**Background**

Mountain and flood rescue teams need to lift casualties from places where a crewed helicopter cannot land. An integrator that equips these teams wants an unmanned heavy-lift quadrotor on skids, with a rescue litter slung below. It adds each team's radio and camera settings and trains the crews. The bases store petrol but have no high-power charging.

**Goals**

- Carry a casualty of 100 kg, lying down. The teams' 1.75 m training manikin must fit.
- Hover for 30 minutes on one filling.
- Weigh no more than 248 kg dry with the litter, and 380 kg at take-off.
- Reach a total thrust of at least 1.15 times the take-off weight, as a reserve for gusts and control.
- Land at 2 m/s without permanent bending.
- Keep the litter at least 100 mm above level ground. Two people must be able to take it off without tools.
- Keep the engine running if any computer resets. A person beside the aircraft, or the pilot by radio, must be able to stop it.

**Constraints**

- With its rotors turning, the aircraft must fit inside a circle of 6 m.
- Partly dismantled with hand tools, it must fit a trailer 2.0 m wide, 2.6 m long and 1.8 m high inside.
- Rotors must mount on the integrator's standard flange pattern: six M8 on a 75 mm circle.
- On-board equipment runs on 12 V.
- It works and is stored outdoors, in rain, mud and dust.
- Volume is 12 aircraft a year.
- Build cost should stay below €150,000 each. Tooling made only for this aircraft should stay below €5,000 in total, so that the first year's batch can carry it.

The designer's answer:

## What hover asks of four rotors

At 380 kg each rotor lifts 380 × 9.81 / 4 = 932 N. The 6 m circle leaves room for rotors of 1.9 m on a 2,480 mm square. The blades then sweep 5.41 m across the diagonal, and neighbouring tips pass 580 mm apart.

Ideal hover power is 10.8 kW a rotor (932 N × 11.6 m/s of induced flow). Rotors of 1.5 m would need 13.7 kW. I estimate 62 N m at 2,250 rpm for the real blades, so four take 4 × 62 × 236 rad/s = 58 kW.

The other load cases are:

- **Full thrust:** 1,210 N a rotor, at 83 N m and 2,540 rpm.
- **Rotor tilt:** a further 200 N m on the arm's tip.
- **Landing at 2 m/s:** 760 J at 380 kg. I size the undercarriage for 900 J.

## Getting engine power out to the tips

| Choice | Option | Result |
|---|---|---|
| Power | Batteries | 58 kW × 0.5 h = 29 kWh for each flight, and the bases have no high-power charging. |
| | Engine with shafts to the rotors | One engine ties all speeds together, so each rotor needs variable pitch and gearboxes. |
| | **Engine, pump and hydraulic motors** | Four separate oil flows set four speeds, with fixed blades. |
| Arm | One 80 × 3 aluminium tube | 110 MPa at its welded root, and 20 mm of bending at full thrust. |
| | **Three-chord truss** | 28 MPa in the lower chord, and 75 MPa in the short overhang at the tip. |
| Blades | Moulded carbon | Moulds for two hands would use up the tooling budget. |
| | **Routed ash** | No moulds, but a thicker section with more drag. |

A 104 kW petrol flat-four drives a pump with four outlets of 24 cc through its 2.54:1 gearbox. Each outlet feeds an 18 cc bent-axis motor.

| Each rotor | Needed | Available |
|---|---|---|
| Oil flow | 18 cc × 2,540 rpm = 46 l/min | 24 cc × 2,280 rpm = 55 l/min |
| Torque | 83 N m | 0.28 N m/bar × 380 bar = 106 N m |

Engine power is the tighter limit. Four rotors at 83 N m take 88 kW before losses, so I rate them at 80 N m continuous and 83 peak.

## Arms that unbolt

The rotor axis stands 1,219 mm beyond the arm's root bolts. Full thrust gives 1,475 N m there. With chords 345 mm apart in height, the lower one carries 5.0 kN along its slope.

The chords meet 224 mm short of the rotor axis, because the motor's plate and the driver for its screws need the space. Past that apex the two upper chords bend like beams: (1,210 N × 0.224 m + 200 N m) / 2 = 235 N m each. A bare 35 × 2.5 tube would see 121 MPa beside a weld. A 4 mm fin below it brings this to 75 MPa.

Three M10 bolts in double shear hold each arm, so that it can come off for the trailer. Peel shims take up the forks. Four bracing wires tie the tips together.

## Wooden blades without a bolt through them

I estimate 20 kN of pull a blade at 2,540 rpm. A bolt hole could start a split in the wood, so a 62 mm butt bears behind a shoulder in a two-part hub. Shear along the grain is 20 kN / (π × 44 × 58 mm) = 2.5 MPa. Four M6 clamp the 44 mm neck and hold its pitch. A keyed steel adapter carries the standard flange.

## Landing on springs, with the litter between the legs

Dampers add seals and service. Instead, two hoops of tempered steel tube flex and spring back. Each aluminium post sits crowned in a steel socket on one greased M10, so that the hoops' bending stays out of the welded core.

The litter hangs on four open hooks. Ball lock pins shut the hooks, and two more hold the drag stays. Its ribs clear the ground by 202 mm.

## Heat, fuel and oil

The rotor discs do not reach over the coolers, so the coolers have their own 12 V fans. The tank stands 83 mm from an exhaust header. A polished steel trough between them shields the tank and the fuel pumps.

## Materials and processes for twelve a year

| Pieces | Material | Process | What it asks of the shape |
|---|---|---|---|
| Core and arm tubes | 6061-T6 | Sawn, notched, TIG welded | Standard tube, straight runs |
| Legs, skids, cross tubes | 42CrMo4 | Sawn or bent, welded, hardened in a jig | One weldment that fits the furnace |
| Blades | Ash | Routed | A 1.5 mm trailing edge |
| Hub halves, manifold | 7075-T6 | Milled | Two identical hub halves |
| Rotor adapter | 42CrMo4 | Turned, broached | A through keyway |
| Tank, deck | 5052-H32 | Laser cut, folded | Constant bends |
| Litter frame | 6061-T6 | Bent, laser cut, welded | Ribs notched for the rails |
| Litter liner, head shield | HDPE, PETG | Vacuum formed | 6° and 20° of draft |
| Hose clamps | PA12 | Printed | Split at the hoses |

Engine, pump, motors, coolers, fans and four of the five computers are bought.

## Lines, leads and stopping the engine

Each arm carries a DN12 pressure hose, a return, a case drain and a speed sensor lead, in three clamps. The returns join in the manifold and run through the cooler to a reservoir held at 2 bar.

Two run relays in parallel feed the ignition, fuel pumps and pump valves. No processor holds them in, so a reset does not cut their supply. The stop button drops both, and so does a kill relay, worked by the pilot's radio or by a hand-held stop with its own receiver.

## Building and servicing it

1. Drop the core into the leg sockets and fit the pivot bolts.
2. Join engine, pump, bearers and four rubber mounts on a bench, then slide the unit in from the far end.
3. Add manifold, tank, avionics deck, arms and coolers.
4. Lay the hoses, flush them and bleed the motor cases.
5. Balance the rotors and fit them. Hang the litter last.

Taking an arm off also means parting its hoses, lead and wires, and bleeding the oil afterwards.

## Check against the brief

| Target | Verdict |
|---|---|
| 100 kg casualty, 1.75 m manikin | The manikin fits: the floor is 1,765 × 445 mm. Taller casualties are a weak spot. Payload within 380 kg is missed, as below. |
| 248 kg dry | **Missed.** Power unit 136, motors 24, frame 52, rotors 19, cooling and fuel system 22, electrics 10, screws 6, litter 11: 280 kg, before hoses, cables, oil and coolant. I see no cheap cure, so I ask the buyer: may both weight limits rise, take-off to 429 kg at most? |
| 380 kg at take-off | **Missed with 100 kg aboard:** 380 kg before fuel, other liquids, hoses and cables. Trading payload against fuel would only miss another target, so this stays open until the buyer answers. |
| 30 min hover | **Missed within 380 kg** with 100 kg aboard, as that leaves nothing for fuel. Above 380 kg, to be tested. The tank holds about 27 litres. |
| Thrust 1.15 × weight | To be tested on a whirl stand. I expect 4,840 / 3,728 N = 1.30 at 380 kg, and 1.15 at 429 kg. With hover's losses, that takes 88 × 35 / 29 = 106 kW of a 104 kW engine: unless measured losses are smaller, the limit must be below 429 kg. Thin mountain air lowers thrust too, so the buyer must name the greatest height. With 100 kg aboard and a full tank it weighs 400 kg before hoses, cables, oil and coolant, so it may miss the target. The tank holds 20 kg of petrol, as one of 46 litres would add 14 kg: 30 minutes at 380 kg take 29 kWh at the rotors and, with losses, about 35 kWh from the engine. At 429 kg that is 35 kWh × (429 / 380)^1.5 = 42 kWh, and 42 kWh × 0.4 kg/kWh = 17 kg, with 3 kg in reserve. That leaves 429 − 380 − 20 = 29 kg. Hoses, cables, oil and coolant may use nearly all of it, before a stronger litter. They must be weighed before 429 kg is agreed, as anything above that misses the target. |
| Landing at 2 m/s | **Missed if the skids grip** instead of sliding: I expect the litter to take a set. Its rails and ribs must be made stronger for that shock, which has to be worked out and will add weight. The undercarriage is to be drop tested, at 429 kg if that is agreed: ½ × 429 × 2² = 858 J, barely under the 900 J that I sized for. That counts on the rotors' lift: if it is cut at touchdown, the dip grows to about 93 mm and adds 429 × 9.81 × 0.093 = 391 J. So the flight controller must hold the lift until the hoops settle, or they must be stronger. |
| Litter clearance 100 mm | Met: 202 mm standing, less about 13 mm of sag when loaded (I estimate 72 mm at 5.6 g). In a hard landing at 429 kg the dip grows to 72 × √(429 / 380) = 77 mm, which leaves 202 − 77 = 125 mm while the rotors' lift is held. Hangers 60 mm longer would leave 65 mm. The manikin lies 94 mm below the cross tubes. |
| Litter off without tools | Six pins and no tools. To be tried by two people: with a casualty it weighs 111 kg, or 56 kg each. That risks backs and a dropped casualty, so each aircraft comes with a low trolley, whose jack takes the weight. Lowered, it is at most 170 mm high, to roll in under the loaded litter's 189 mm. Where mud or rocks stop its wheels, two people are too few: four must lift, 28 kg each. That misses the need for two, so I ask the buyer whether four will be there. |
| Reset and stop | The wiring keeps the supply on and gives both stops, but with the rotors turning the deck's button can only be reached between blade tips 580 mm apart. A person beside the aircraft therefore carries a hand-held radio stop, with its own receiver in the fuse box. That pulls in the kill relay through two contacts in series, which close only on a coded command, so that neither a lost signal nor a single fault in the receiver stops the engine in flight. They stay closed until the master switch is turned off, so that the engine cannot pick up again. Pressed by mistake, the hand-held stop would stop the engine in flight too, so its sender must have two buttons that work only together. The stop's reach all round the aircraft is to be tested. Whether the engine runs on while its own controller resets, or the system controller that drives its throttle, is to be tested. |
| 6 m circle | Met: 5.41 m. |
| Trailer | The body fits with the arms off: 1.78 × 2.29 × 1.60 m. Stowing the arms and rotors around it is to be tested. |
| Rotor flange | Met: six M8 on 75 mm. |
| 12 V supply | The equipment takes 12 V. Its supply isn't shown to suffice: 76 A for a 70 A load leaves 6 A for heat and charging. Output and load must be measured hot, and a shortfall needs a larger alternator. |
| Outdoor use | Coatings, plugs in the skids' ends and sealed sockets serve it; to be tested. |
| Cost | Not costed, neither the €150,000 nor the €5,000 for moulds and jigs: both must be worked out before release. Ash blades, stock tube and folded sheet serve it. |

The tank's heat shield also needs thermocouples on a ground run.

I have yet to draw the stronger litter into the model below, and to choose the two-button sender and the trolley, which the model's parts list lacks. These, the points left open above and the buyer's answers hold up its release.

design.py (build123d, millimetres) builds the pieces and their assembly, and ends with product, the parts list, where each made piece names the folder of its shop programs. Its other words: bodies: what moves as one, the first standing still; joins: how the copies of a body hold; joints: a tree, each at 0 in the pose drawn; couples: gears, screws, belts and cables; cables: drawn only; order: each copy with the way it comes from, and how far; show: about six seconds of the product at work; carries: the load of its use; yearly: how many are made in a year; spec: the ratings, loads, sizes and flows of such a product; drives: what moves each axis; tools: tool points with their payload; balances: it walks, flies, swims or balances; unit: two parts of one bought reducer or screw. Part 1 of 5:

FILE: design.py
"""Heavy-lift quadrotor: a petrol engine turns a four-outlet pump, which feeds a hydraulic motor under each rotor.
x runs across the skids and y along them; the pump and the litter's head are at -y."""

import math
from collections import defaultdict, namedtuple
from functools import cache

from build123d import *


# ---------------------------------------------------------------- stock: (diameter, wall) or (width, height, wall)
FRAME_D = 38.1
FRAME_TUBE, POST_TUBE, RING_TUBE = (FRAME_D, 3.25), (FRAME_D, 6.35), (FRAME_D, 2.5)  # aluminium: 66 MPa at most beside a weld, at full thrust
LEG_TUBE, CROSS_STOCK, SKID_TUBE, SOCKET_TUBE = (FRAME_D, 2.5), (FRAME_D, 3.25), (FRAME_D, 1.2), (44, 2.5)  # steel, tempered to a yield of 1,100 MPa: the hoops spring back from 900 J, a landing at 2 m/s
UPPER_TUBE, LOWER_TUBE, APEX_TUBE = (35, 2.5), (25, 2.5), (30, 4)
WEB_TUBE = (12, 1.5)
RIM_TUBE, STAY_TUBE = (30, 3), (18, 2)
RUNG_BOX = (20, 20, 2)
BEAM_BOX = (30, 20, 2)
CRADLE_BOX = (30, 30, 2)
BEARER_BOX = (60, 40, 3)
SLEEVE_TUBES = {6: (11, 2), 8: (16, 3.5), 10: (18, 3.5)}  # welded through each box section that a screw clamps
GUSSET_T, THIN, THICK = 3, 4, 6  # steel plate, and two aluminium plates
CLEAR = {3: 3.4, 4: 4.5, 5: 5.5, 6: 6.6, 8: 9, 10: 11, 12: 13.5}  # clearance holes, ISO 273
PITCH = {3: 0.5, 4: 0.7, 5: 0.8, 6: 1, 8: 1.25, 10: 1.5, 12: 1.75}
WASHER_T = {"Spring": 0.5, "Wedge": 2.5}  # as tightened
PLAIN_WASHERS = {6: (6.4, 12, 1.6), 10: (10.5, 20, 2)}  # ISO 7089
CLOSE = {8: 8.2, 10: 10.2}  # holes for bolts in shear

# ---------------------------------------------------------------- undercarriage
POST = 340  # posts and legs stand at x, y = +-POST
SKID_X, SKID_Y = 870, 50
SKID_STRAIGHT, SKID_BEND, SKID_TOE = 1660, (30, 450), 90
KNEE_Z = 700
SOCKET_Z, SOCKET_LEAD_IN = (635, 730), 1.5
POST_TOE, POST_CROWN, POST_NECK, POST_FLARE = (35, 18), 3, (33, 30), 45  # a post's crowned end: diameters, and distances from its bolt
FOOT_GUSSET = 100
KNEE_GUSSET = (110, 140)  # its reach from the knee along the cross tube and the leg
HANGER_X, HANGER_Z, HANGER_W = 320, 612, 22
HOOK_R, HOOK_OFF, HOOK_TIP, HOOK_PLAY = 30, (3, -2), 9, 0.5  # the hook's outside and its centre, from the rail's
SIDE_STAY_EYE, SIDE_STAY_L, SIDE_STAY_W = (49, 8), 215, 20  # its eye on the hanger, from the rail's centre
DRAG_LUG, DRAG_LUG_DIP, DRAG_EYE, DRAG_FLAT = 42, 24, (280, 35), 32  # the lower eye's y, and its height over the rim
DRAG_VENT = (3, 50)  # a drain hole near each eye
CAMERA_AT = (-470, 445)  # x and z of its fixing
CAMERA_D = 140
SENSOR_PITCH = 36  # the two screws of camera, altimeter and filter head

# ---------------------------------------------------------------- core
SIDE_RAIL_Z = 800
END_RAIL_Z = SIDE_RAIL_Z + FRAME_D + THICK
RING_Z, RING = 1305, 464  # the eight-sided top ring: its height, and its rails' distance from the middle
BEAM_X = 105
MOUNT, MOUNT_D, MOUNT_H = 265, 50, 50  # engine mounts at x, y = +-MOUNT
MOUNT_PLATE = 110
ALTIMETER_AT, ALTIMETER_TILT = (170, 705), 40  # y and z

# ---------------------------------------------------------------- arms, each in a frame with x outward
HUB, HUB_Z = 1240, 1850  # rotor axes at x, y = +-HUB
ARM_ANGLES = (225, 315, 45, 135)
ARM_RISE = 15
ROOT_R, ROOT_HALF, TIP_HALF = 535, 125, 57  # the root bolts; half the upper chords' spacing at root and tip
LOWER_ROOT_Z, APEX_R = 975, 1530
WEBS = ((905, 640), (935, 1030), (1310, 1125), (1345, 1350))  # each diagonal's ends on the lower and upper chord
WEB_OFFSET = 3  # left and right diagonals land this far off the lower chord's middle
BRACES = ((640, 830), (1030, 860), (1180, 1330))  # each top brace's ends on the left and right chord
RUNGS = (585, 1078, 1392)
FIN_START, FIN_DEEP = 1385, (4, 26, 16)  # depth at its start, the apex and the tip: 75 MPa at full thrust with 200 N m of tilt on the rotor
BUSH_D, BUSH_L = 36, 36  # a peel shim at each end takes up the fork
LUG_EYE = 18
TIP_T, TIP_WIDTH, TIP_UP, TIP_DOWN, TIP_LIP, TIP_BEND_R = 8, 156, 50, 52, 48, 12
WIRE_D, WIRE_EYE, WIRE_Y, WIRE_BACK = 4, 6, 58, 18
HOSE_D, DRAIN_D, LEAD_D = 22, 10, 6  # the hose is DN12, 415 bar
HOSE_Y, LINE_Y, HOSE_RISE = 20, 41, 46  # hoses and small lines in their clamps
CLAMP_L, CLAMP_W, CLAMP_CAP, CLAMP_LIP, CLAMP_GRIP = 28, 104, 15, 5, 0.6

# ---------------------------------------------------------------- bent-axis motor, about the crossing of its two axes
MOTOR_Z, MOTOR_D, MOTOR_BEND = 1705, 88, 40
MOTOR_TOP, MOTOR_BARREL, MOTOR_BLOCK = 87, 85, 40
MOTOR_SCREWS = (66, 60)
MOTOR_PORT, MOTOR_PORT_OUT = 65, 54  # ports: along the barrel, and their faces off its axis
MOTOR_LINE_Z = 47  # case drain and speed sensor
PORT_D, PORT_PITCH, PORT_DEPTH = 22, 1.5, 16  # ISO 6149 M22 x 1.5
SEAL_CONES, SEAL_CONE_ANGLE = {22: (23.8, 2.4), 33: (35.4, 3.1)}, 15  # ISO 6149-1: mouth and depth of the O-ring's housing
SHAFT_D, SHAFT_SHOULDER, SHAFT_END = 25, 92, 132
KEY = (8, 7, 32)  # DIN 6885 A
BEARING = (30, 62, 16)  # tapered roller bearing 30206
BEARING_Z = (20, 70)  # the pair's outer faces
PISTONS, PISTON_D, PISTON_CIRCLE = 7, 12, 36  # 18 cc a turn
FITTING_L, ELBOW = 55, (16, 60)  # hose ends; the elbow's stem and angle

# ---------------------------------------------------------------- rotor, about the middle of the hub
ROTOR_R, BLADES = 950, 3
ROTOR_HANDS = (-1, 1, -1, 1)  # 1 turns anticlockwise from above
ROTOR_ANGLES = (0, 72, 70, 105)
BUTT_START, BUTT_END, BUTT_D, NECK_END, NECK_D, ROOT_FILLET = 42, 100, 62, 150, 44, 3  # a blade pulls 20 kN at 2,540 rpm: 2.5 MPa of shear in its butt, 13 on its shoulder
BUTT_PLAY = 0.2  # off the butt's diameter, so that the clamp bears on the neck
BLADE_ROWS = ((215, 126, 32, 19), (300, 121, 28, 15), (450, 103, 22, 10.5), (620, 82, 15.5, 7), (800, 60, 10, 5), (ROTOR_R, 42, 5.5, 4))  # radius, chord, thickness, pitch angle
BLADE_CAMBER, BLADE_AXIS = 0.015, 0.39  # shares of the chord; the sections' centres of mass lie on the axis
BLADE_TAIL = 1.5  # a trailing edge that wood can keep
HUB_HALF, HUB_BOSS, HUB_BARREL_R, HUB_ARM_R, HUB_BLEND, HUB_FLARE = 35, 46, 35.5, 135, 40, 5
HUB_CLAMP, HUB_CLAMP_W, HUB_CLAMP_TOP, HUB_EAR_T, HUB_EAR_R, HUB_NIP = 106, 42, 28, 14, 6.5, 0.5  # the clamp round a neck; each half's arms stand HUB_NIP off the other's
CLAMP_BOLTS, CLAMP_BOLT_Y = (114, 128), 28.5
HUB_POCKET_D, HUB_FLOOR, HUB_PILLAR_D = 78, 7, 15  # a wall of 2 stays between the pocket and each blade's socket
HUB_CIRCLE, HUB_BORE = 75, 40  # propeller flange: six M8 on a 75 circle
FLANGE_D, FLANGE_T, EDGE_BREAK = 92, 10, 0.5
ADAPTER_PROUD, ADAPTER_RECESS = 1, 33
CAP_D, CAP_H = 54, 12

# ---------------------------------------------------------------- power unit, about the middle of the gearbox face
SHAFT_Z, ENGINE_Y = 1120, -60
CRANK_DROP, GEAR_RATIO = 75, 2.54
FEET_X = 82
CYLINDERS = ((-1, 185), (1, 215), (-1, 315), (1, 345))  # side and y
HEAD_X, ENGINE_HALF = 205, 289
THROTTLE_AT, THROTTLE_BORE, THROTTLE_OPEN = (-115, 140, 85), 44, 50
SPINDLE_D, SERVO_X, SERVO_DROP, SERVO_T, SERVO_PITCH, SERVO_FOOT_X = 6, 58, 35, 3, 44, 36
SLEEVE_D, SLEEVE_L, SLEEVE_X, SPINDLE_FLAT = 16, 24, 27, 0.5
CHARGE_Z, CHARGE_Y, CHARGE_X, CHARGE_D = -178, (24, 90), -215, 36
COOLANT, COOLANT_X, COOLANT_D = ((185, 10), (80, -100)), -280, 22  # y and z of the hot and the cold stub
STUB_L, BEAD, OIL_HOSE_D = 32, 0.8, 16  # hose stubs, beaded as in DIN 71550
HEAT_SHIELD, HEAT_SHIELD_X, HEAT_SHIELD_GAP = (0.8, 100, 25), (150, 300), 12  # thickness, width, skirt
TANK_SHIELD_Y, TANK_SHIELD_LIP, TANK_SHIELD_WALL = (-185, 125), 10, 105  # its ends, from the bearer's middle, and its two flanges
TANK_SHIELD_T, TANK_SHIELD_BREAK = 1, 0.2  # its cut edges are broken as it is polished
COVER_SCREW_DROP, COVER_SCREW_HOLE = 25, 7  # an M6 under the middle of each right rocker cover; ISO 273 coarse
PROP_FLANGE, PROP_CIRCLE = (14, 24), 101.6  # the output flange's faces; six M10
COUPLING_D, COUPLING_L = 136, 42
BELL_L, BELL_D, BELL_BORE, BELL_END = 90, 198, 186, 14
BELL_FLANGE_D, BELL_FLANGE_T, BELL_CIRCLE = 238, 10, 220
PUMP_SPIGOT, PUMP_SQUARE = 127, 114.5  # SAE J744 C four-bolt flange
PUMP_D, PUMP_L, PUMP_PAD = 190, 250, 100
PUMP_BANKS, PUMP_ROWS = (-55, -105, -155, -205), (30, 150, 270)
PUMP_SHAFT_D, PUMP_SHAFT_L = 32, 56
SPLINE = (14, 27, 31.2, 3.2)  # SAE J744 C, 12/24 pitch: teeth, root, tip, tooth; its flanks are drawn straight
SPLINE_PLAY = 0.16  # a sliding side fit: the hub's spaces are this much wider than the teeth
PUMP_DRAINS, PUMP_DRAIN_Z = (-25, -232), -30
SUCTION_D, SUCTION_WALL, SUCTION_R, SUCTION_SLANT = 38, 4, 55, 47  # a U from the reservoir up to the pump
MANIFOLD = (96, 250, 50)
MANIFOLD_Y = -120  # from the pump's flange
PRESSURE_PORTS = ((-1, -60), (1, -20), (1, 60), (-1, 20))  # side and y, rotor by rotor
RETURN_Y, GALLERY_D, RISER_X, RISER_D, SEAT_D = 100, 20, 28, 11, 12
SEAT_LEAD_IN = 14  # a 60 degree cone takes in each cartridge's nose seal
MAIN_PORT, MAIN_DEPTH = (33, 2), 19  # ISO 6149 M33 x 2: the common return
MAIN_D, MAIN_BORE, MAIN_STEM, MAIN_TAIL, BYPASS_D = 34, 25, 40, 70, 16  # its DN25 hose and elbow; the filter's DN10 hoses
BRAID_D, UNION_L = 30, 26  # the braided DN25 hose from cooler to reservoir
MANIFOLD_SCREWS = (36, 80)  # six, at x = +-36 and y = -80, 0, 80
ORING = (14, 2)
SIDE_UNIT_X, SIDE_UNIT_PITCH = 197, 50  # reservoir and battery on the pump's bearer
RESERVOIR_D, RESERVOIR_H = 110, 270
BATTERY = (90, 150, 130)

# ---------------------------------------------------------------- coolers and tank
BOBBIN_H, FOOT_T = 20, 6
RADIATOR = (515, 40, 980, 1280)  # middle from the centre, thickness, bottom, top
OIL_COOLER = (462, 46, 950, 1280)
INTERCOOLER, INTERCOOLER_L = (525, 60, 865, 975), 730
HEADER_Y, COOLANT_Z, CHARGE_PORT_Y = 280, (1255, 1010), 298  # the stubs on the header tanks
RADIATOR_FIX, OIL_COOLER_FIX = (1040, 1230), (1010, 1200)
INTERCOOLER_FIX, INTERCOOLER_FIX_Z = (440, 470), 884
BRACKET_ROOT, BRACKET_RIM = (1070, 1130), 16
FAN_D, FAN_DEEP, FAN_BLADES, FAN_FEET = 320, 62, 7, (300, 172)
PULLER_D, PULLER_FEET = 390, (300, 292)  # the fan behind radiator and intercooler
PLENUM, PLENUM_T, PLENUM_FOOT, PLENUM_SCREW_PITCH = (530, 410, 40), 1.2, (150, 28), 110
BOTTLE_AT, BOTTLE_D, BOTTLE_H, BOTTLE_PITCH = (-230, 90), 56, 130, 80  # overflow bottle, from the plenum's middle
FILTER_AT, FILTER_OUT, FILTER_D, FILTER_H = (-450, 1255), 58, 86, 128  # y and z of the head
BOOST_AT, BOOST_D, BOOST_H, BOOST_PITCH = (-152, 1267), 65, 110, 88  # x and z of the accumulator's lug
COOLER_PORT_X, COOLER_INLET_Z, COOLER_TAP_Z = 275, 1025, 1245
TANK_X, TANK_Y, TANK_H, TANK_T, TANK_R = (335, 555), (-205, 310), 250, 1.5, 12  # 27 litres: 30 minutes at 429 kg, and a reserve
TANK_END_T, BAFFLES, BAFFLE_PITCH, BAFFLE_T = 2.5, 4, 102, 1.2  # 65 MPa at the 24 kPa of a tank test
FILLER_X, SENDER_X, SUMP_X, FILLER_D, FILLER_H = 514, 390, 495, 48, 18
SUMP_D, SUMP_H, SUMP_PORT_X, COCK_H = 70, 30, 17, 50
TANK_STOP = (60, 18)
STRAP, STRAP_Y, STRAP_FOOT, STRAP_BOLT = (3, 25), (-90, 190), 35, 25
STRAP_LINER_T, STRAP_SHIM_T = 2, 3  # a peel shim under each foot gives the take-up
CRADLE_Z, PAD_T, PAD_FREE = 824, 4, 6  # the straps squeeze the pads by a third

# ---------------------------------------------------------------- avionics deck
DECK_HALF, DECK_Y, DECK_T, DECK_FLANGE = 190, (-415, 345), 2, 16
DECK_FIX_Y = (-398, 328)
UNITS = {"Pump controller": (-330, (160, 100, 50)), "Flight controller": (-40, (100, 60, 34)), "Mission computer": (40, (140, 70, 42)), "Engine controller": (140, (160, 100, 38)), "Fuse box": (260, (150, 124, 60))}  # y and size
SOCKETS = {"Pump controller": ((-1, 25), (1, -25), (1, 25)), "Flight controller": ((-1, -18), (-1, 0), (-1, 18), (1, -15), (1, 15)), "Mission computer": ((-1, -20), (-1, 15), (1, 0)),
           "Engine controller": ((-1, 0), (-1, -25), (1, 25), (1, 0)),
           "Fuse box": ((-1, -48), (-1, 16), (-1, 48), (1, -45), (1, -27), (1, -9), (1, 9), (1, 27), (1, 45), (-1, -16), (-1, -32), (-1, 0), (-1, 32))}  # side and y
SOCKET_L, SOCKET_H, UNIT_INSET = 16, 15, 12
CASE_Y, CASE, CASE_WALL, CASE_FLOOR, CASE_BOSS = -175, (110, 160, 34), (5, 3), 3, (14, 12)  # system controller
CASE_SCREWS, CASE_TOOL_R = (98, 148), 5.5
PANEL_Y, PANEL_Z, PANEL_THREAD, PANEL_L = (-55, -33, -11, 11, 33, 55), 24, (10, 0.75), (9, 12)  # M8 sockets, IEC 61076-2-104: their length behind and before the wall's face
PANEL_PINS = {-1: (3, 5, 5, 3, 5, 3), 1: (3, 3, 6, 4, 3, 3)}  # by side: 3 for sensors and servo, all with one pin-out; 4 for the supply, 5 for CAN, 6 for the relays
HEADER_X, HEADER_H = 30, 7  # their pigtails' headers on the board
BOARD, BOARD_Z, BOARD_BOSS_D = (76, 140, 1.6), 8, 7
GASKET_T, LID_T, LID_STOP, LID_STOP_D = 2, 4, 1.4, 6  # the lid comes down on four stops and squeezes the foam by 30%
MAST_AT, MAST_D, MAST_H, MAST_FOOT_D = (165, -140), 16, 240, 40
STOP_AT, MASTER_AT, PANEL_HOLE = (-155, -360), (-160, 320), 22.3  # IEC 60947-5-1 panel holes

# ---------------------------------------------------------------- litter, about its middle at the height of the rim
LITTER_Y, RIM_Z = 40, 385  # the ribs keep 125 mm off the ground in a landing at 2 m/s and 429 kg
LITTER_HALF, LITTER_END, LITTER_SIDE = 260, 920, 604  # half its width, length and straight side
LITTER_TAPER, LITTER_R, LITTER_DRAFT = 20, 4 * RIM_TUBE[0], 6
LITTER_DEPTH, LITTER_LIP, MID_RAIL_DROP = 135, 12, 72  # the floor is 1,765 x 445
KEEL_BAR, KEEL_R = (6, 25), 22  # 35 MPa between two ribs, under a casualty of 100 kg
RIB_DEEP, RIB_SIDE, RIB_R, RIBS = 48, 37, 55, (-560, -190, 190, 560)
LINER_T, LINER_R, LINER_TOP, LINER_SCREW_Y = 2.3, 20, -46, 802  # hands and straps pass between its edge and the rim
RIM_LUG_EYE, PIN_D, PIN_GRIP, FORK_PLAY = 11, 8, 20, 0.5  # ball lock pins
SHIELD_T, SHIELD_H, SHIELD_SKIRT, SHIELD_DRAFT, SHIELD_R, SHIELD_OPEN = 2.4, 235, 18, 20, 85, -540
SHIELD_SCREW_X, SHIELD_SCREW_Y = 45, -585
RIVET_NUT_HOLE, RIVET_NUT_HEAD = 7, 1
BAG_ROWS = ((-610, 140, 210), (-520, 215, 275), (-280, 220, 335), (-40, 210, 285), (130, 195, 225), (460, 175, 200), (720, 140, 210), (865, 85, 155))  # y, half width, height
HEAD_R, CROWN_Y = 92, -885

# ---------------------------------------------------------------- sizes that follow
X, Y, Z = Vector(1, 0, 0), Vector(0, 1, 0), Vector(0, 0, 1)
ORIGIN = Vector(0, 0, 0)
SIDES = (-1, 1)
LOW = (Align.CENTER, Align.CENTER, Align.MIN)
CUT = Mode.SUBTRACT


def sin(angle):
    return math.sin(math.radians(angle))


def cos(angle):
    return math.cos(math.radians(angle))


def tan(angle):
    return math.tan(math.radians(angle))


FRAME_R = FRAME_D / 2
SHIM_T = (FRAME_D - BUSH_L) / 2
POST_R = POST * math.sqrt(2)
HUB_R = HUB * math.sqrt(2)
ROOT_Z = RING_Z + (ROOT_R - POST_R) * tan(ARM_RISE)
BARREL_WAY = Vector(-sin(MOTOR_BEND), 0, -cos(MOTOR_BEND))
PORT_WAY = Vector(-cos(MOTOR_BEND), 0, sin(MOTOR_BEND))
MOTOR_AT = Vector(HUB_R, 0, MOTOR_Z)
TIP_BACK = MOTOR_AT + BARREL_WAY * (MOTOR_BARREL + TIP_T)
TIP_R = ROOT_R + (TIP_BACK - Vector(ROOT_R, 0, ROOT_Z)).dot(BARREL_WAY) / Vector(1, 0, tan(ARM_RISE)).dot(BARREL_WAY)
SHOULDER_Z = MOTOR_Z + SHAFT_SHOULDER - HUB_Z
SHAFT_END_Z = MOTOR_Z + SHAFT_END - HUB_Z
ADAPTER_TOP = HUB_HALF + ADAPTER_PROUD
MOUNT_Z = SIDE_RAIL_Z + FRAME_R + THICK
BEARER_Z = MOUNT_Z + MOUNT_H
FEET_Z = BEARER_Z + BEARER_BOX[1]
ENGINE_AT = Vector(0, ENGINE_Y, SHAFT_Z)
PUMP_AT = ENGINE_AT - Y * BELL_L
MANIFOLD_AT = PUMP_AT + Vector(0, MANIFOLD_Y, PUMP_PAD + MANIFOLD[2] / 2)
BRACKET_FACE = POST - FRAME_R - THICK
COOLER_HALF = BRACKET_FACE - BOBBIN_H
FAN_AT = Vector(0, -OIL_COOLER[0] - OIL_COOLER[1] / 2, SHAFT_Z)
CRADLE_TOP = CRADLE_Z + CRADLE_BOX[1] / 2
TANK_Z = CRADLE_TOP + PAD_T
TANK_W, TANK_L, TANK_MID = TANK_X[1] - TANK_X[0], TANK_Y[1] - TANK_Y[0], Vector(sum(TANK_X) / 2, sum(TANK_Y) / 2, TANK_Z + TANK_H / 2)
STRAP_BOLTS = (TANK_X[0] - STRAP_BOLT, TANK_X[1] + STRAP_BOLT)
STRAP_Z = CRADLE_TOP + STRAP_SHIM_T
PLENUM_AT = Vector(RADIATOR[1] / 2 + PLENUM[2] - RADIATOR[0], 0, (INTERCOOLER[2] + RADIATOR[3]) / 2)
DECK_Z = RING_Z + BEAM_BOX[1] / 2 + BOBBIN_H
DECK_TOP = DECK_Z + DECK_T
LITTER_AT = Vector(0, LITTER_Y, RIM_Z)


# ================================================================ features that many pieces share
def along(at, way):
    return Plane(origin=at, z_dir=way).location


def rod(at, way, length, d, mode=Mode.ADD):
    """A boss or a bore."""
    with Locations(along(at, way)):
        Cylinder(d / 2, length, align=LOW, mode=mode)


def block(low, high, radius=0, axis=Axis.Z, mode=Mode.ADD):
    """A block between two corners, with its edges along one axis rounded."""
    with BuildPart() as piece:
        with Locations((Vector(low) + Vector(high)) / 2):
            Box(*(abs(size) for size in Vector(high) - Vector(low)))
        if radius:
            fillet(piece.edges().filter_by(axis), radius)
    add(piece.part, mode=mode)


def hexagon(at, way, length, flats, mode=Mode.ADD):
    with BuildSketch(Plane(origin=at, z_dir=way)) as sketch:
        RegularPolygon(flats / 2, 6, major_radius=False)
    extrude(sketch.sketch, amount=length, dir=way, mode=mode)


def turned(profile):
    """A solid of revolution about z, from (radius, z) corners."""
    with BuildPart() as piece:
        with BuildSketch(Plane.XZ):
            Polygon(*profile, align=None)
        revolve(axis=Axis.Z)
    return piece.part


def pipe(corners, d, radius):
    with BuildPart() as piece:
        with BuildLine() as path:
            FilletPolyline(*corners, radius=radius)
        with BuildSketch(Plane(origin=corners[0], z_dir=Vector(corners[1]) - Vector(corners[0]))):
            Circle(d / 2)
        sweep(path=path.wire())
    return piece.part


def stub(tip, way, d, length=STUB_L):
    """A beaded hose stub that looks along way."""
    r = d / 2
    with Locations(along(tip, -way)):
        add(turned([(0, 0), (r - 0.5, 0), (r + BEAD, 4), (r, 6), (r, length), (0, length)]))


def union(tip, way):
    """A 24 degree cone union, ISO 8434-1 28L, drawn with the nut and ferrule of its hose."""
    rod(tip, -way, UNION_L + 2, BRAID_D + 2)
    hexagon(tip - way * 10, -way, 14, 41)


def seal_cone(at, way, d):
    """The O-ring's housing at the mouth of a port, and the thread's lead-in below it."""
    mouth, deep = SEAL_CONES[d]
    foot = mouth / 2 - deep * tan(SEAL_CONE_ANGLE)
    with Locations(along(at, way)):
        add(turned([(0, 0), (mouth / 2, 0), (foot, deep), (foot - 1, deep + 1), (0, deep + 1)]), mode=CUT)


def grid(width, length):
    return [Vector(i * width / 2, j * length / 2, 0) for i in SIDES for j in SIDES]


def ring(diameter, count, start=0):
    return [Vector(cos(start + 360 * k / count), sin(start + 360 * k / count), 0) * diameter / 2 for k in range(count)]


def upright(point):
    """A point of a hole pattern, stood up on a face that looks along y."""
    return Vector(point.X, 0, point.Y)


def moved(place, point):
    return (place * Pos(point)).position


def aimed(place, way):
    return moved(place, way) - place.position


Thread = namedtuple("Thread", "at way depth d pitch male", defaults=(None, False))


def tap(threads):
    """Tapped holes of a bought unit, and its threaded studs."""
    for thread in threads:
        rod(thread.at, thread.way, thread.depth, thread.d, Mode.ADD if thread.male else CUT)


# ---------------------------------------------------------------- sawn and notched tube
Tube = namedtuple("Tube", "stock start end ends holes up", defaults=((None, None), (), Z))  # an end sits on a Tube, lies on a face with that normal, or is square


def tube_plane(tube):
    way = (tube.end - tube.start).normalized()
    up = tube.up if abs(way.dot(tube.up)) < 0.99 else X
    return Plane(origin=tube.start, x_dir=way, z_dir=up - way * up.dot(way))


def own(plane, at, way):
    return plane.to_local_coords(at), (plane.to_local_coords(plane.origin + way)).normalized()


def notch(tube, k):
    """The hole saw's axis and diameter at end k, in the tube's own frame."""
    seat = tube.ends[k]
    way = (seat.end - seat.start).normalized()
    return (*own(tube_plane(tube), seat.start + way * ((tube.start, tube.end)[k] - seat.start).dot(way), way), seat.stock[0])


def saw_cut(tube, k):
    """Where the saw crosses the axis at end k, and the cut's normal into the tube. The ears of a notch in equal tubes are cut back."""
    inward, at = (X, -X)[k], (0, (tube.end - tube.start).length)[k]
    if isinstance(tube.ends[k], Vector):
        normal = own(tube_plane(tube), ORIGIN, tube.ends[k])[1]
        return at, normal * math.copysign(1, normal.dot(inward))
    if tube.ends[k] is None:
        return at, inward
    centre, way, d = notch(tube, k)
    outline = ring(tube.stock[0], 36) if len(tube.stock) == 2 else grid(*tube.stock[:2])
    slant, ears = inward.cross(way), []
    for point in outline:
        off = (Vector(at, point.X, point.Y) - centre).cross(way)
        half = off.dot(slant) / slant.dot(slant)
        ears.append(-half + math.sqrt(max(half ** 2 - (off.dot(off) - d * d / 4) / slant.dot(slant), 0)))
    back = round(d / 10) if tube.stock[0] == d else math.floor(min(ears) - 0.3)
    return at + back * inward.X, inward


def tube_bores(tube):
    """Notches and cross holes: a point of the axis, its direction and the diameter."""
    return [notch(tube, k) for k in (0, 1) if isinstance(tube.ends[k], Tube)] + [(*own(tube_plane(tube), at, way), d) for at, way, d in tube.holes]


def sawn(tube):
    (start, start_normal), (end, end_normal) = saw_cut(tube, 0), saw_cut(tube, 1)
    spare, wall = tube.stock[0], tube.stock[-1]
    with BuildPart() as piece:
        with BuildSketch(Plane.YZ.offset(start - spare)):
            if len(tube.stock) == 2:
                Circle(tube.stock[0] / 2)
                Circle(tube.stock[0] / 2 - wall, mode=CUT)
            else:
                RectangleRounded(*tube.stock[:2], wall)
                Rectangle(tube.stock[0] - 2 * wall, tube.stock[1] - 2 * wall, mode=CUT)
        extrude(amount=end - start + 2 * spare)
        split(bisect_by=Plane(origin=X * start, z_dir=start_normal))
        split(bisect_by=Plane(origin=X * end, z_dir=end_normal))
        for at, way, d in tube_bores(tube):
            rod(at - way * 100, way, 200, d, CUT)
    return piece.part


# ---------------------------------------------------------------- bent tube, bar and sheet
Bent = namedtuple("Bent", "stock plane moves holes hollow corner", defaults=((), False, 0))  # stock: (diameter, wall) if hollow, else (thickness, width); moves: straights and (angle, radius); a hole: mouth, way, diameter, depth


def stations(moves):
    """Point and heading before each move and after the last; the path starts along x, and a positive bend goes toward y."""
    at, heading, out = ORIGIN, 0, [(ORIGIN, 0)]
    for move in moves:
        angle, chord = (move[0], 2 * move[1] * sin(abs(move[0]) / 2)) if isinstance(move, tuple) else (0, move)
        at, heading = at + Vector(cos(heading + angle / 2), sin(heading + angle / 2)) * chord, heading + angle
        out.append((at, heading))
    return out


def bent(shape):
    stops = stations(shape.moves)
    with BuildPart() as piece:
        with BuildLine() as path:
            for move, (at, heading), (to, _) in zip(shape.moves, stops, stops[1:]):
                if isinstance(move, tuple):
                    TangentArc(at, to, tangent=(cos(heading), sin(heading)))
                else:
                    Line(at, to)
        with BuildSketch(Plane.YZ):
            if shape.hollow:
                Circle(shape.stock[0] / 2)
                Circle(shape.stock[0] / 2 - shape.stock[1], mode=CUT)
            else:
                Rectangle(*shape.stock)
        sweep(path=path.wire())
        if shape.corner:
            fillet([edge for edge in piece.edges() for at, _ in (stops[0], stops[-1]) for side in SIDES if (edge.center() - at - Z * side * shape.stock[1] / 2).length < 0.01], shape.corner)
        for at, way, d, depth in shape.holes:
            at, way = own(shape.plane, at, way)
            rod(at - way, way, depth + 2, d, CUT)
    return piece.part


def starting(at, heading, toward):
    return Plane(origin=at, x_dir=heading, z_dir=heading.cross(toward))


# ================================================================ undercarriage: one TIG weldment of chromium-molybdenum steel, hardened and tempered in its jig
SKID_AXIS = Tube(SKID_TUBE, Vector(SKID_X, 0, FRAME_R), Vector(SKID_X, POST, FRAME_R))
SKID_REACH = stations((SKID_STRAIGHT / 2, SKID_BEND, SKID_TOE))[-1][0]
SKID = Bent(SKID_TUBE, starting(Vector(0, SKID_Y - SKID_REACH.X, FRAME_R + SKID_REACH.Y), Vector(0, cos(SKID_BEND[0]), -sin(SKID_BEND[0])), Z), (SKID_TOE, SKID_BEND, SKID_STRAIGHT, SKID_BEND, SKID_TOE), hollow=True)
SOCKET = Tube(SOCKET_TUBE, Vector(POST, 0, SOCKET_Z[0]), Vector(POST, 0, SOCKET_Z[1]), holes=[(Vector(POST, 0, KNEE_Z), Y, CLOSE[10])])
LEFT_SOCKET = Tube(SOCKET_TUBE, Vector(-POST, 0, SOCKET_Z[0]), Vector(-POST, 0, SOCKET_Z[1]))
LEG = Tube(LEG_TUBE, Vector(POST, 0, KNEE_Z), SKID_AXIS.start, (SOCKET, SKID_AXIS))
LEG_UP = (LEG.start - LEG.end).normalized()
CROSS_TUBE = Tube(CROSS_STOCK, Vector(-POST, 0, KNEE_Z), Vector(POST, 0, KNEE_Z), (LEFT_SOCKET, SOCKET))
LEG_IN = Y.cross(LEG_UP) * -1
RAIL_AT = Vector(LITTER_HALF, 0, RIM_Z)
HOOK_EYE = RAIL_AT + upright(Vector(SIDE_STAY_EYE))
TAB_EYE = HOOK_EYE + X * SIDE_STAY_L
DRAG_WAY = Vector(0, cos(DRAG_LUG_DIP), -sin(DRAG_LUG_DIP))
DRAG_ENDS = (Vector(0, -POST, KNEE_Z) + DRAG_WAY * DRAG_LUG, Vector(0, DRAG_EYE[0], RIM_Z + DRAG_EYE[1]))
DRAG_L, DRAG_OVER = (DRAG_ENDS[1] - DRAG_ENDS[0]).length, 1.5 * PIN_D + 1
SOCKET_DEPTH = SOCKET_Z[1] - SOCKET_Z[0]


def make_skid():
    return bent(SKID)


def make_leg():
    return sawn(LEG)


def make_leg_socket():
    """Its bolt lies fore and aft through the middle of the knee, so that the hoop flexes without bending the post."""
    bore = SOCKET_TUBE[0] / 2 - SOCKET_TUBE[1]
    with BuildPart() as socket:
        add(sawn(SOCKET))
        with Locations(along(X * SOCKET_DEPTH, -X)):
            Cone(bore + SOCKET_LEAD_IN, bore, SOCKET_LEAD_IN, align=LOW, mode=CUT)
    return socket.part


def make_socket_floor():
    """Keeps the socket round over the gusset; a hole drains socket and post."""
    with BuildPart() as floor:
        with BuildSketch():
            Circle(SOCKET_TUBE[0] / 2)
            with Locations((0, 8)):
                Circle(2.5, mode=CUT)
        extrude(amount=GUSSET_T)
    return floor.part


def make_cross_tube():
    return sawn(CROSS_TUBE)


def make_foot_gusset():
    toe, snipe = 8, 10
    with BuildPart() as gusset:
        with BuildSketch():
            Polygon((snipe, 0), (FOOT_GUSSET, 0), (FOOT_GUSSET, toe), (toe, FOOT_GUSSET), (0, FOOT_GUSSET), (0, snipe), align=None)
        extrude(amount=GUSSET_T)
    return gusset.part


def make_knee_gusset():
    """Ties the leg to the cross tube under the socket, and carries a hanger; x runs outward and y up, from the knee."""
    toe, snipe, wall, floor = 8, 8, SOCKET_TUBE[0] / 2, SOCKET_Z[0] - GUSSET_T - KNEE_Z
    leg = lambda down, off=0: tuple(LEG_IN * (FRAME_R + off) - LEG_UP * down)[::2]
    heel, (ex, ey) = (LEG_IN.Z * FRAME_R - floor) / LEG_UP.Z, (HANGER_X - POST, HANGER_Z - KNEE_Z)
    with BuildPart() as gusset:
        with BuildSketch():
            Polygon((-KNEE_GUSSET[0], -FRAME_R), (-KNEE_GUSSET[0], -FRAME_R - toe), (ex - 12, ey - 14), (ex + 45, ey - 16), leg(KNEE_GUSSET[1], toe), leg(KNEE_GUSSET[1]), leg(heel), (-wall, floor),
                    (-wall, -FRAME_R - snipe), (-wall - snipe, -FRAME_R), align=None)
            with Locations((ex, ey)):
                Circle(CLOSE[8] / 2, mode=CUT)
        extrude(amount=GUSSET_T)
    return gusset.part


def make_leg_tab():
    """Takes a side stay; the origin is its eye, and y points away from the leg."""
    root = FRAME_R - (TAB_EYE - LEG.start).dot(LEG_IN)
    with BuildPart() as tab:
        with BuildSketch():
            Polygon((-24, root), (24, root), (RIM_LUG_EYE * cos(25), RIM_LUG_EYE * sin(25)), (-RIM_LUG_EYE * cos(25), RIM_LUG_EYE * sin(25)), align=None)
            Circle(RIM_LUG_EYE)
            Circle(CLOSE[8] / 2, mode=CUT)
        extrude(amount=GUSSET_T)
    return tab.part


def eye_on_tube(tube_r, reach, half, thickness):
    """A lug that sits on a tube, whose axis is the origin; its eye lies along x."""
    with BuildPart() as lug:
        with BuildSketch():
            Polygon((0.7 * tube_r, -half), (reach, -RIM_LUG_EYE), (reach, RIM_LUG_EYE), (0.7 * tube_r, half), align=None)
            Circle(tube_r, mode=CUT)
            with Locations((reach, 0)):
                Circle(RIM_LUG_EYE)
                Circle(CLOSE[8] / 2, mode=CUT)
        extrude(amount=thickness)
    return lug.part


def make_drag_lug():
    return eye_on_tube(FRAME_R, DRAG_LUG, RIM_LUG_EYE + 4, GUSSET_T)


def make_camera_plate():
    """Lies along the leg; the origin is between the camera's screws."""
    leg = lambda up: (-(POST + (KNEE_Z - CAMERA_AT[1] - up) * -LEG_UP.X / LEG_UP.Z) - CAMERA_AT[0] - 10, up)
    with BuildPart() as plate:
        with BuildSketch() as outline:
            Polygon(leg(-16), (SENSOR_PITCH, -16), (SENSOR_PITCH, 16), (leg(56)[0] + 24, 56), leg(56), align=None)
            fillet(outline.vertices(), 4)
            with GridLocations(SENSOR_PITCH, 0, 2, 1):
                Circle(CLEAR[6] / 2, mode=CUT)
        extrude(amount=GUSSET_T)
    return plate.part


# ================================================================ core: one TIG weldment, tacked with its posts standing in its own undercarriage, which is cross-drilled with it
POST_END_Z = KNEE_Z - POST_TOE[1]
POST_PROFILE = [(POST_TOE[0], 0), *((d, POST_TOE[1] + up) for d, up in ((FRAME_D, -POST_CROWN), (FRAME_D, POST_CROWN), POST_NECK, (FRAME_D, POST_FLARE)))]  # diameter, and distance from the end


def post_at(x, y):
    return Tube(POST_TUBE, Vector(x * POST, y * POST, POST_END_Z), Vector(x * POST, y * POST, RING_Z))


SLEEVE_HOLE = {d: stock[0] + 0.1 for d, stock in SLEEVE_TUBES.items()}
RING_SIDE = 2 * POST - RING
ROOT_BAR_HALF = (RING - POST) * math.sqrt(2)
ROOT_BAR = Tube(RING_TUBE, Vector(POST_R, -ROOT_BAR_HALF, RING_Z), Vector(POST_R, ROOT_BAR_HALF, RING_Z), tuple(Vector(-side * sin(22.5), cos(22.5), 0) for side in SIDES))
RING_RAIL = Tube(RING_TUBE, Vector(RING, -RING_SIDE, RING_Z), Vector(RING, RING_SIDE, RING_Z), ROOT_BAR.ends)
RING_ENDS = tuple(Tube(RING_TUBE, Vector(0, side * RING, RING_Z), Vector(POST, side * RING, RING_Z)) for side in SIDES)
POSTS = {hand: Tube(POST_TUBE, Vector(POST_R, 0, POST_END_Z), Vector(POST_R, 0, RING_Z), (None, ROOT_BAR), [(Vector(POST_R, 0, KNEE_Z), Vector(1, hand, 0).normalized(), CLOSE[10])]) for hand in SIDES}
END_RAIL = Tube(FRAME_TUBE, Vector(-POST, POST, END_RAIL_Z), Vector(POST, POST, END_RAIL_Z), (post_at(-1, 1), post_at(1, 1)))
SIDE_RAIL = Tube(FRAME_TUBE, Vector(POST, -POST, SIDE_RAIL_Z), Vector(POST, POST, SIDE_RAIL_Z), (post_at(1, -1), post_at(1, 1)))
DECK_BEAM = Tube(BEAM_BOX, Vector(0, -RING, RING_Z), Vector(0, RING, RING_Z), RING_ENDS, [(Vector(0, y, RING_Z), Z, SLEEVE_HOLE[6]) for y in DECK_FIX_Y])
CRADLE = Tube(CRADLE_BOX, Vector(TANK_X[0] - STRAP_FOOT - 2, 0, CRADLE_Z), Vector(TANK_X[1] + STRAP_FOOT + 2, 0, CRADLE_Z), holes=[(Vector(POST, 0, SIDE_RAIL_Z), Y, FRAME_D)] + [(Vector(x, 0, CRADLE_Z), Z, SLEEVE_HOLE[6]) for x in STRAP_BOLTS])
SIDE_UNIT_SCREWS = [SIDE_UNIT_X + side * SIDE_UNIT_PITCH / 2 for side in SIDES]
BEARER_MID = BEARER_Z + BEARER_BOX[1] / 2
BEARER_SCREWS = [(side * x, d) for side in SIDES for x, d in ((FEET_X, 10), (MOUNT, 10), *((x, 8) for x in SIDE_UNIT_SCREWS))]
BEARER = Tube(BEARER_BOX, Vector(-MOUNT - MOUNT_D / 2, 0, BEARER_MID), Vector(MOUNT + MOUNT_D / 2, 0, BEARER_MID), holes=[(Vector(x, 0, BEARER_MID), Z, SLEEVE_HOLE[d]) for x, d in BEARER_SCREWS])
CRUSH_TUBES = {name: Tube(SLEEVE_TUBES[d], Z * -box[1] / 2, Z * box[1] / 2) for name, d, box in (("Short", 6, RUNG_BOX), ("Cradle", 6, CRADLE_BOX), ("Small", 8, BEARER_BOX), ("Large", 10, BEARER_BOX))}


def crowned(tube):
    """A post, with its lower end turned so that the leg's socket can rock on it."""
    with BuildPart() as post:
        add(sawn(tube))
        with BuildSketch():
            Polygon(*((x, d / 2) for d, x in POST_PROFILE), (POST_PROFILE[-1][1], FRAME_D), (0, FRAME_D), align=None)
        revolve(axis=Axis.X, mode=CUT)
    return post.part


def make_left_post():
    return crowned(POSTS[1])


def make_right_post():
    return crowned(POSTS[-1])


def make_end_rail():
    return sawn(END_RAIL)


def make_side_rail():
    return sawn(SIDE_RAIL)


def make_root_bar():
    return sawn(ROOT_BAR)


def make_ring_rail():
    return sawn(RING_RAIL)


def make_deck_beam():
    return sawn(DECK_BEAM)


def make_tank_cradle():
    return sawn(CRADLE)


def make_bearer():
    return sawn(BEARER)


def make_short_crush_tube():
    return sawn(CRUSH_TUBES["Short"])


def make_cradle_crush_tube():
    return sawn(CRUSH_TUBES["Cradle"])


def make_small_crush_tube():
    return sawn(CRUSH_TUBES["Small"])


def make_large_crush_tube():
    return sawn(CRUSH_TUBES["Large"])


def make_mount_plate():
    """Lies on a side rail and under an end rail; the origin is the post's axis."""
    over = 6
    with BuildPart() as plate:
        with BuildSketch():
            Polygon((over, over), (-MOUNT_PLATE, over), (-MOUNT_PLATE, 20 - MOUNT_PLATE), (20 - MOUNT_PLATE, -MOUNT_PLATE), (over, -MOUNT_PLATE), align=None)
            Rectangle(FRAME_D + 2 * over, FRAME_D + 2 * over, mode=CUT)
            with Locations((MOUNT - POST, MOUNT - POST)):
                Circle(CLEAR[10] / 2, mode=CUT)
        extrude(amount=THICK)
    return plate.part


def make_upper_lug():
    """Sits on a root bar, whose axis is the origin."""
    reach, ear = (ROOT_R - POST_R) / cos(ARM_RISE), FRAME_R + 7
    with BuildPart() as lug:
        with BuildSketch():
            Polygon((3, -ear), (reach, -LUG_EYE), (reach, LUG_EYE), (3, ear), align=None)
            Circle(FRAME_R, mode=CUT)
            with Locations((reach, 0)):
                Circle(LUG_EYE)
                Circle(CLOSE[10] / 2, mode=CUT)
        extrude(amount=THICK)
    return lug.part


def make_lower_lug():
    """Lies against the side of a post; the origin is the bolt."""
    root = POST_R - ROOT_R - 4
    with BuildPart() as lug:
        with BuildSketch():
            Polygon((root, -70), (root + 16, -70), (LUG_EYE * cos(35), -LUG_EYE * sin(35)), (0, LUG_EYE), (root, LUG_EYE), align=None)
            Circle(LUG_EYE)
            Circle(CLOSE[10] / 2, mode=CUT)
        extrude(amount=THICK)
    return lug.part


def cooler_bracket(middle, heights, ear=()):
    """A vee from a post to a cooler's side; x is the distance from the centre, y the height."""
    root, rim, (low, high) = POST - 6, BRACKET_RIM, heights
    with BuildPart() as bracket:
        with BuildSketch() as outline:
            top = [(middle + rim, ear[0][1] + rim), (ear[0][0] - rim, ear[0][1] + rim), (ear[0][0] - rim, high)] if ear else [(middle + rim, high + rim), (middle - rim, high + rim)]
            Polygon((root, BRACKET_ROOT[0]), (middle - rim, low - rim), (middle + rim, low - rim), *top, (root, BRACKET_ROOT[1]), align=None)
            Polygon((root + 2 * rim, sum(BRACKET_ROOT) / 2), (middle - rim, low + rim), (middle - rim, high - rim), align=None, mode=CUT)
            fillet(outline.vertices(), 5)
            with Locations((middle, low), (middle, high), *ear):
                Circle(CLEAR[6] / 2, mode=CUT)
        extrude(amount=THICK)
    return bracket.part


def make_radiator_bracket():
    return cooler_bracket(RADIATOR[0], RADIATOR_FIX)


def make_oil_cooler_bracket():
    return cooler_bracket(OIL_COOLER[0], OIL_COOLER_FIX, [(-FILTER_AT[0] + side * SENSOR_PITCH / 2, FILTER_AT[1]) for side in SIDES])


def make_intercooler_stay():
    start, end = POST - 6, INTERCOOLER_FIX[1] + 14
    with BuildPart() as stay:
        with BuildSketch():
            with Locations(((start + end) / 2, INTERCOOLER_FIX_Z)):
                RectangleRounded(end - start, 32, 4)
            with Locations(*((x, INTERCOOLER_FIX_Z) for x in INTERCOOLER_FIX)):
                Circle(CLEAR[6] / 2, mode=CUT)
        extrude(amount=THICK)
    return stay.part

def make_altimeter_plate():
    """Hangs under the left rail; the origin is between the altimeter's screws."""
    top = SIDE_RAIL_Z - FRAME_R - ALTIMETER_AT[1]
    with BuildPart() as plate:
        with BuildSketch() as outline:
            Polygon((-30, -26), (30, -26), (40, top), (-40, top), align=None)
            fillet(outline.vertices().group_by(Axis.Y)[0], 8)
            with PolarLocations(SENSOR_PITCH / 2, 2, ALTIMETER_TILT):
                Circle(CLEAR[6] / 2, mode=CUT)
        extrude(amount=THICK)
    return plate.part


# ================================================================ arm: a three-chord truss, TIG welded
def upper_at(r, side):
    return Vector(r, side * (ROOT_HALF + (TIP_HALF - ROOT_HALF) * (r - ROOT_R) / (TIP_R - ROOT_R)), ROOT_Z + (r - ROOT_R) * tan(ARM_RISE))


def lower_at(r):
    return Vector(r, 0, LOWER_ROOT_Z + (upper_at(APEX_R, 0).Z - LOWER_ROOT_Z) * (r - ROOT_R) / (APEX_R - ROOT_R))


def bush_at(centre):
    return Tube((BUSH_D,), centre - Y * BUSH_L / 2, centre + Y * BUSH_L / 2)


ARM_WAY, ARM_UP = Vector(cos(ARM_RISE), 0, sin(ARM_RISE)), Vector(-sin(ARM_RISE), 0, cos(ARM_RISE))
ROOTS = (upper_at(ROOT_R, 1), upper_at(ROOT_R, -1), lower_at(ROOT_R))
UPPER = {side: Tube(UPPER_TUBE, upper_at(ROOT_R, side), upper_at(TIP_R, side), (bush_at(upper_at(ROOT_R, side)), BARREL_WAY)) for side in SIDES}
APEX = Tube(APEX_TUBE, upper_at(APEX_R, -1), upper_at(APEX_R, 1), (UPPER[-1], UPPER[1]))
LOWER = Tube(LOWER_TUBE, lower_at(ROOT_R), lower_at(APEX_R), (bush_at(lower_at(ROOT_R)), APEX))
WEB = {side: [Tube(WEB_TUBE, lower_at(low) + Y * side * WEB_OFFSET, upper_at(high, side), (LOWER, UPPER[side])) for low, high in WEBS] for side in SIDES}
BRACE = [Tube(WEB_TUBE, upper_at(left, 1), upper_at(right, -1), (UPPER[1], UPPER[-1])) for left, right in BRACES]
RUNG = [Tube(RUNG_BOX, upper_at(r, -1), upper_at(r, 1), (UPPER[-1], UPPER[1]), [(upper_at(r, 0), ARM_UP, SLEEVE_HOLE[6])], ARM_UP) for r in RUNGS]
TIP_PLANE = starting(TIP_BACK - BARREL_WAY * TIP_T / 2 + PORT_WAY * TIP_UP, -PORT_WAY, -BARREL_WAY)
TIP_MOVES = (TIP_UP + TIP_DOWN, (MOTOR_BEND, TIP_BEND_R + TIP_T / 2), TIP_LIP)
WIRE_HOLES = {side: TIP_PLANE.from_local_coords(stations(TIP_MOVES)[-1][0]) + Vector(-WIRE_BACK, side * WIRE_Y, TIP_T / 2) for side in SIDES}
MOTOR_HOLES = [PORT_WAY * spot.X + Y * spot.Y for spot in grid(*MOTOR_SCREWS)]
TIP_PLATE = Bent((TIP_T, TIP_WIDTH), TIP_PLANE, TIP_MOVES, [(TIP_BACK + spot, -BARREL_WAY, CLEAR[8], TIP_T) for spot in MOTOR_HOLES] + [(at, -Z, CLOSE[8], TIP_T) for at in WIRE_HOLES.values()], corner=12)
WIRE_L = (WIRE_HOLES[1].X - WIRE_Y) * math.sqrt(2)


def make_left_chord():
    return sawn(UPPER[1])


def make_right_chord():
    return sawn(UPPER[-1])


def make_lower_chord():
    return sawn(LOWER)


def make_apex_tube():
    return sawn(APEX)


def make_left_root_diagonal():
    return sawn(WEB[1][0])


def make_left_inner_diagonal():
    return sawn(WEB[1][1])


def make_left_outer_diagonal():
    return sawn(WEB[1][2])


def make_left_tip_diagonal():
    return sawn(WEB[1][3])


def make_right_root_diagonal():
    return sawn(WEB[-1][0])


def make_right_inner_diagonal():
    return sawn(WEB[-1][1])


def make_right_outer_diagonal():
    return sawn(WEB[-1][2])


def make_right_tip_diagonal():
    return sawn(WEB[-1][3])


def make_root_brace():
    return sawn(BRACE[0])


def make_middle_brace():
    return sawn(BRACE[1])


def make_tip_brace():
    return sawn(BRACE[2])


def make_root_rung():
    return sawn(RUNG[0])


def make_middle_rung():
    return sawn(RUNG[1])


def make_tip_rung():
    return sawn(RUNG[2])


def make_chord_fin():
    """Deepens a chord where it stands out past the truss; the origin is on the chord's axis at the tip plate, and y points down."""
    chord = tube_plane(UPPER[1])
    start, apex = (-(UPPER[1].end - upper_at(r, 1)).length for r in (FIN_START, APEX_R))
    top, slant = UPPER_TUBE[0] / 2, BARREL_WAY.dot(chord.z_dir) / BARREL_WAY.dot(chord.x_dir)
    end = lambda down: (slant * down - 0.2, down)
    with BuildPart() as fin:
        with BuildSketch():
            Polygon((start, top), end(top), end(top + FIN_DEEP[2]), (apex + 30, top + FIN_DEEP[1]), (apex - 30, top + FIN_DEEP[1]), (start, top + FIN_DEEP[0]), align=None)
        extrude(amount=THIN)
    return fin.part


def make_tip_plate():
    return bent(TIP_PLATE)


def make_root_bush():
    with BuildPart() as bush:
        Cylinder(BUSH_D / 2, BUSH_L, align=LOW)
        Cylinder(CLOSE[10] / 2, BUSH_L, align=LOW, mode=CUT)
        chamfer(bush.edges().filter_by(GeomType.CIRCLE), 0.5)
    return bush.part


CLAMP_BORES = ((-LINE_Y, LEAD_D), (-HOSE_Y, HOSE_D), (HOSE_Y, HOSE_D), (LINE_Y, DRAIN_D))


def clamp_half(low, high):
    """One half of the clamp for two hoses, the drain and the sensor lead; the origin is the rung's axis."""
    with BuildPart() as half:
        block((-CLAMP_L / 2, -CLAMP_W / 2, low), (CLAMP_L / 2, CLAMP_W / 2, high), 3)
        for y, d in CLAMP_BORES:
            rod((-CLAMP_L, y, HOSE_RISE), X, 2 * CLAMP_L, d - CLAMP_GRIP, CUT)
        rod((0, 0, low), Z, high - low, CLEAR[6], CUT)
    return half.part


def make_hose_saddle():
    top, groove = RUNG_BOX[1] / 2, RUNG_BOX[0] / 2 + 0.2
    with BuildPart() as saddle:
        add(clamp_half(top - CLAMP_LIP, HOSE_RISE))
        block((-groove, -CLAMP_W, 0), (groove, CLAMP_W, top), mode=CUT)
        for side in SIDES:  # lightening windows
            block((-CLAMP_L, side * 9, top + 5), (CLAMP_L, side * (CLAMP_W / 2 - 6), HOSE_RISE - HOSE_D / 2 - 5), 4, Axis.X, CUT)
    return saddle.part


def make_hose_cap():
    return clamp_half(HOSE_RISE, HOSE_RISE + CLAMP_CAP)


def make_bracing_wire():
    """Swaged strand with an eye at each end and a turnbuckle, drawn tensioned and as one piece."""
    with BuildPart() as wire:
        rod((8, 0, 0), X, WIRE_L - 16, WIRE_D)
        for x, way in ((0, X), (WIRE_L, -X)):
            rod((x, 0, -WIRE_EYE / 2), Z, WIRE_EYE, 18)
            rod(X * x + way * 7, way, 40, WIRE_EYE - 0.5)
            rod(X * x + way * 40, way, 50, 8)
            rod((x, 0, -WIRE_EYE / 2), Z, WIRE_EYE, CLOSE[8], CUT)
        hexagon(X * 90, X, 120, 12)
        rod(X * 210, X, 60, 8)
    return wire.part


# ================================================================ rotor
def blade_section(radius, chord, thickness, angle):
    """Thickest at a quarter of its chord, with its nose toward +y."""
    def point(share, side):
        half = 1.54 * thickness * math.sqrt(share) * (1 - share) ** 1.5 + BLADE_TAIL / 2 * share
        ahead, up = (BLADE_AXIS - share) * chord, BLADE_CAMBER * chord * (4 * share * (1 - share) - 0.8) + side * half
        return Vector(radius, ahead * cos(angle) - up * sin(angle), ahead * sin(angle) + up * cos(angle))

    shares = (0.03, 0.07, 0.15, 0.3, 0.5, 0.75, 1)
    return section_of([point(share, 1) for share in shares], [point(share, -1) for share in shares], point(0, 0))


def section_of(back, face, nose):
    marks = [k / (len(back) - 1) for k in range(len(back))]
    return Face(Wire([Edge.make_spline(back, parameters=marks), Edge.make_line(back[-1], face[-1]), Edge.make_spline(face, parameters=marks), Edge.make_spline([face[0], nose, back[0]], parameters=[0, 0.5, 1])]))


def neck_section():
    point = lambda angle: X * NECK_END + Vector(0, cos(angle + BLADE_ROWS[0][3]), sin(angle + BLADE_ROWS[0][3])) * NECK_D / 2
    stops = (25, 176, 184, 335, 385)
    return Face(Wire([Edge.make_three_point_arc(point(a), point((a + b) / 2), point(b)) for a, b in zip(stops, stops[1:])]))


def blade_root(start, play=0):
    """Half the outline of a blade's butt, shoulder and neck, or of their socket."""
    with BuildSketch() as root:
        Polygon((start, 0), (NECK_END, 0), (NECK_END, NECK_D / 2), (BUTT_END, NECK_D / 2), (BUTT_END, (BUTT_D - play) / 2), (start, (BUTT_D - play) / 2), align=None)
        fillet([corner for corner in root.vertices() if corner.Y > 1 and corner.X < NECK_END - 1], ROOT_FILLET)
    return root.sketch


@cache
def make_anticlockwise_blade():
    """Its tip twists less than half a degree under load, and it does not flutter below 3,300 rpm."""
    with BuildPart() as blade:
        loft([blade_section(*row) for row in BLADE_ROWS])
        loft([neck_section(), blade_section(*BLADE_ROWS[0])], ruled=True)
        revolve(blade_root(BUTT_START, BUTT_PLAY), axis=Axis.X)
    return blade.part


def make_clockwise_blade():
    with BuildPart() as blade:
        add(make_anticlockwise_blade())
        mirror(about=Plane.XZ, mode=Mode.REPLACE)
    return blade.part


HUB_SCREWS = ring(HUB_CIRCLE, 6, 30)
BLADE_ANGLES = [360 * k / BLADES for k in range(BLADES)]
HUB_BOLTS = [Vector(x, side * CLAMP_BOLT_Y).rotate(Axis.Z, angle) for angle in BLADE_ANGLES for x in CLAMP_BOLTS for side in SIDES]
HUB_SOCKET_START = BUTT_START - 1


def hub_outline():
    with BuildSketch() as star:
        with PolarLocations(HUB_ARM_R / 2, BLADES):
            Rectangle(HUB_ARM_R, 2 * HUB_HALF)
        fillet([corner for corner in star.vertices() if Vector(corner).length < HUB_CLAMP], HUB_BLEND)
        fillet([corner for corner in star.vertices() if Vector(corner).length > HUB_CLAMP], 4)
    return star.sketch


def hub_pocket():
    with BuildSketch() as pocket:
        Circle(HUB_POCKET_D / 2)
        with Locations(*HUB_SCREWS):
            Circle(HUB_PILLAR_D / 2, mode=CUT)
        fillet(pocket.vertices(), HUB_EAR_R)
    return pocket.sketch


def barrel_waste():
    """What is taken from round an arm, between the boss and the clamp."""
    with BuildSketch() as waste:
        with Locations(((HUB_BOSS + HUB_CLAMP + HUB_FLARE) / 2, HUB_BARREL_R + 10)):
            RectangleRounded(HUB_CLAMP + HUB_FLARE - HUB_BOSS, 20, HUB_FLARE)
        with Locations(((HUB_BOSS + HUB_CLAMP + HUB_FLARE) / 2, HUB_BARREL_R + 15)):
            Rectangle(HUB_CLAMP + HUB_FLARE - HUB_BOSS, 10)
    return waste.sketch
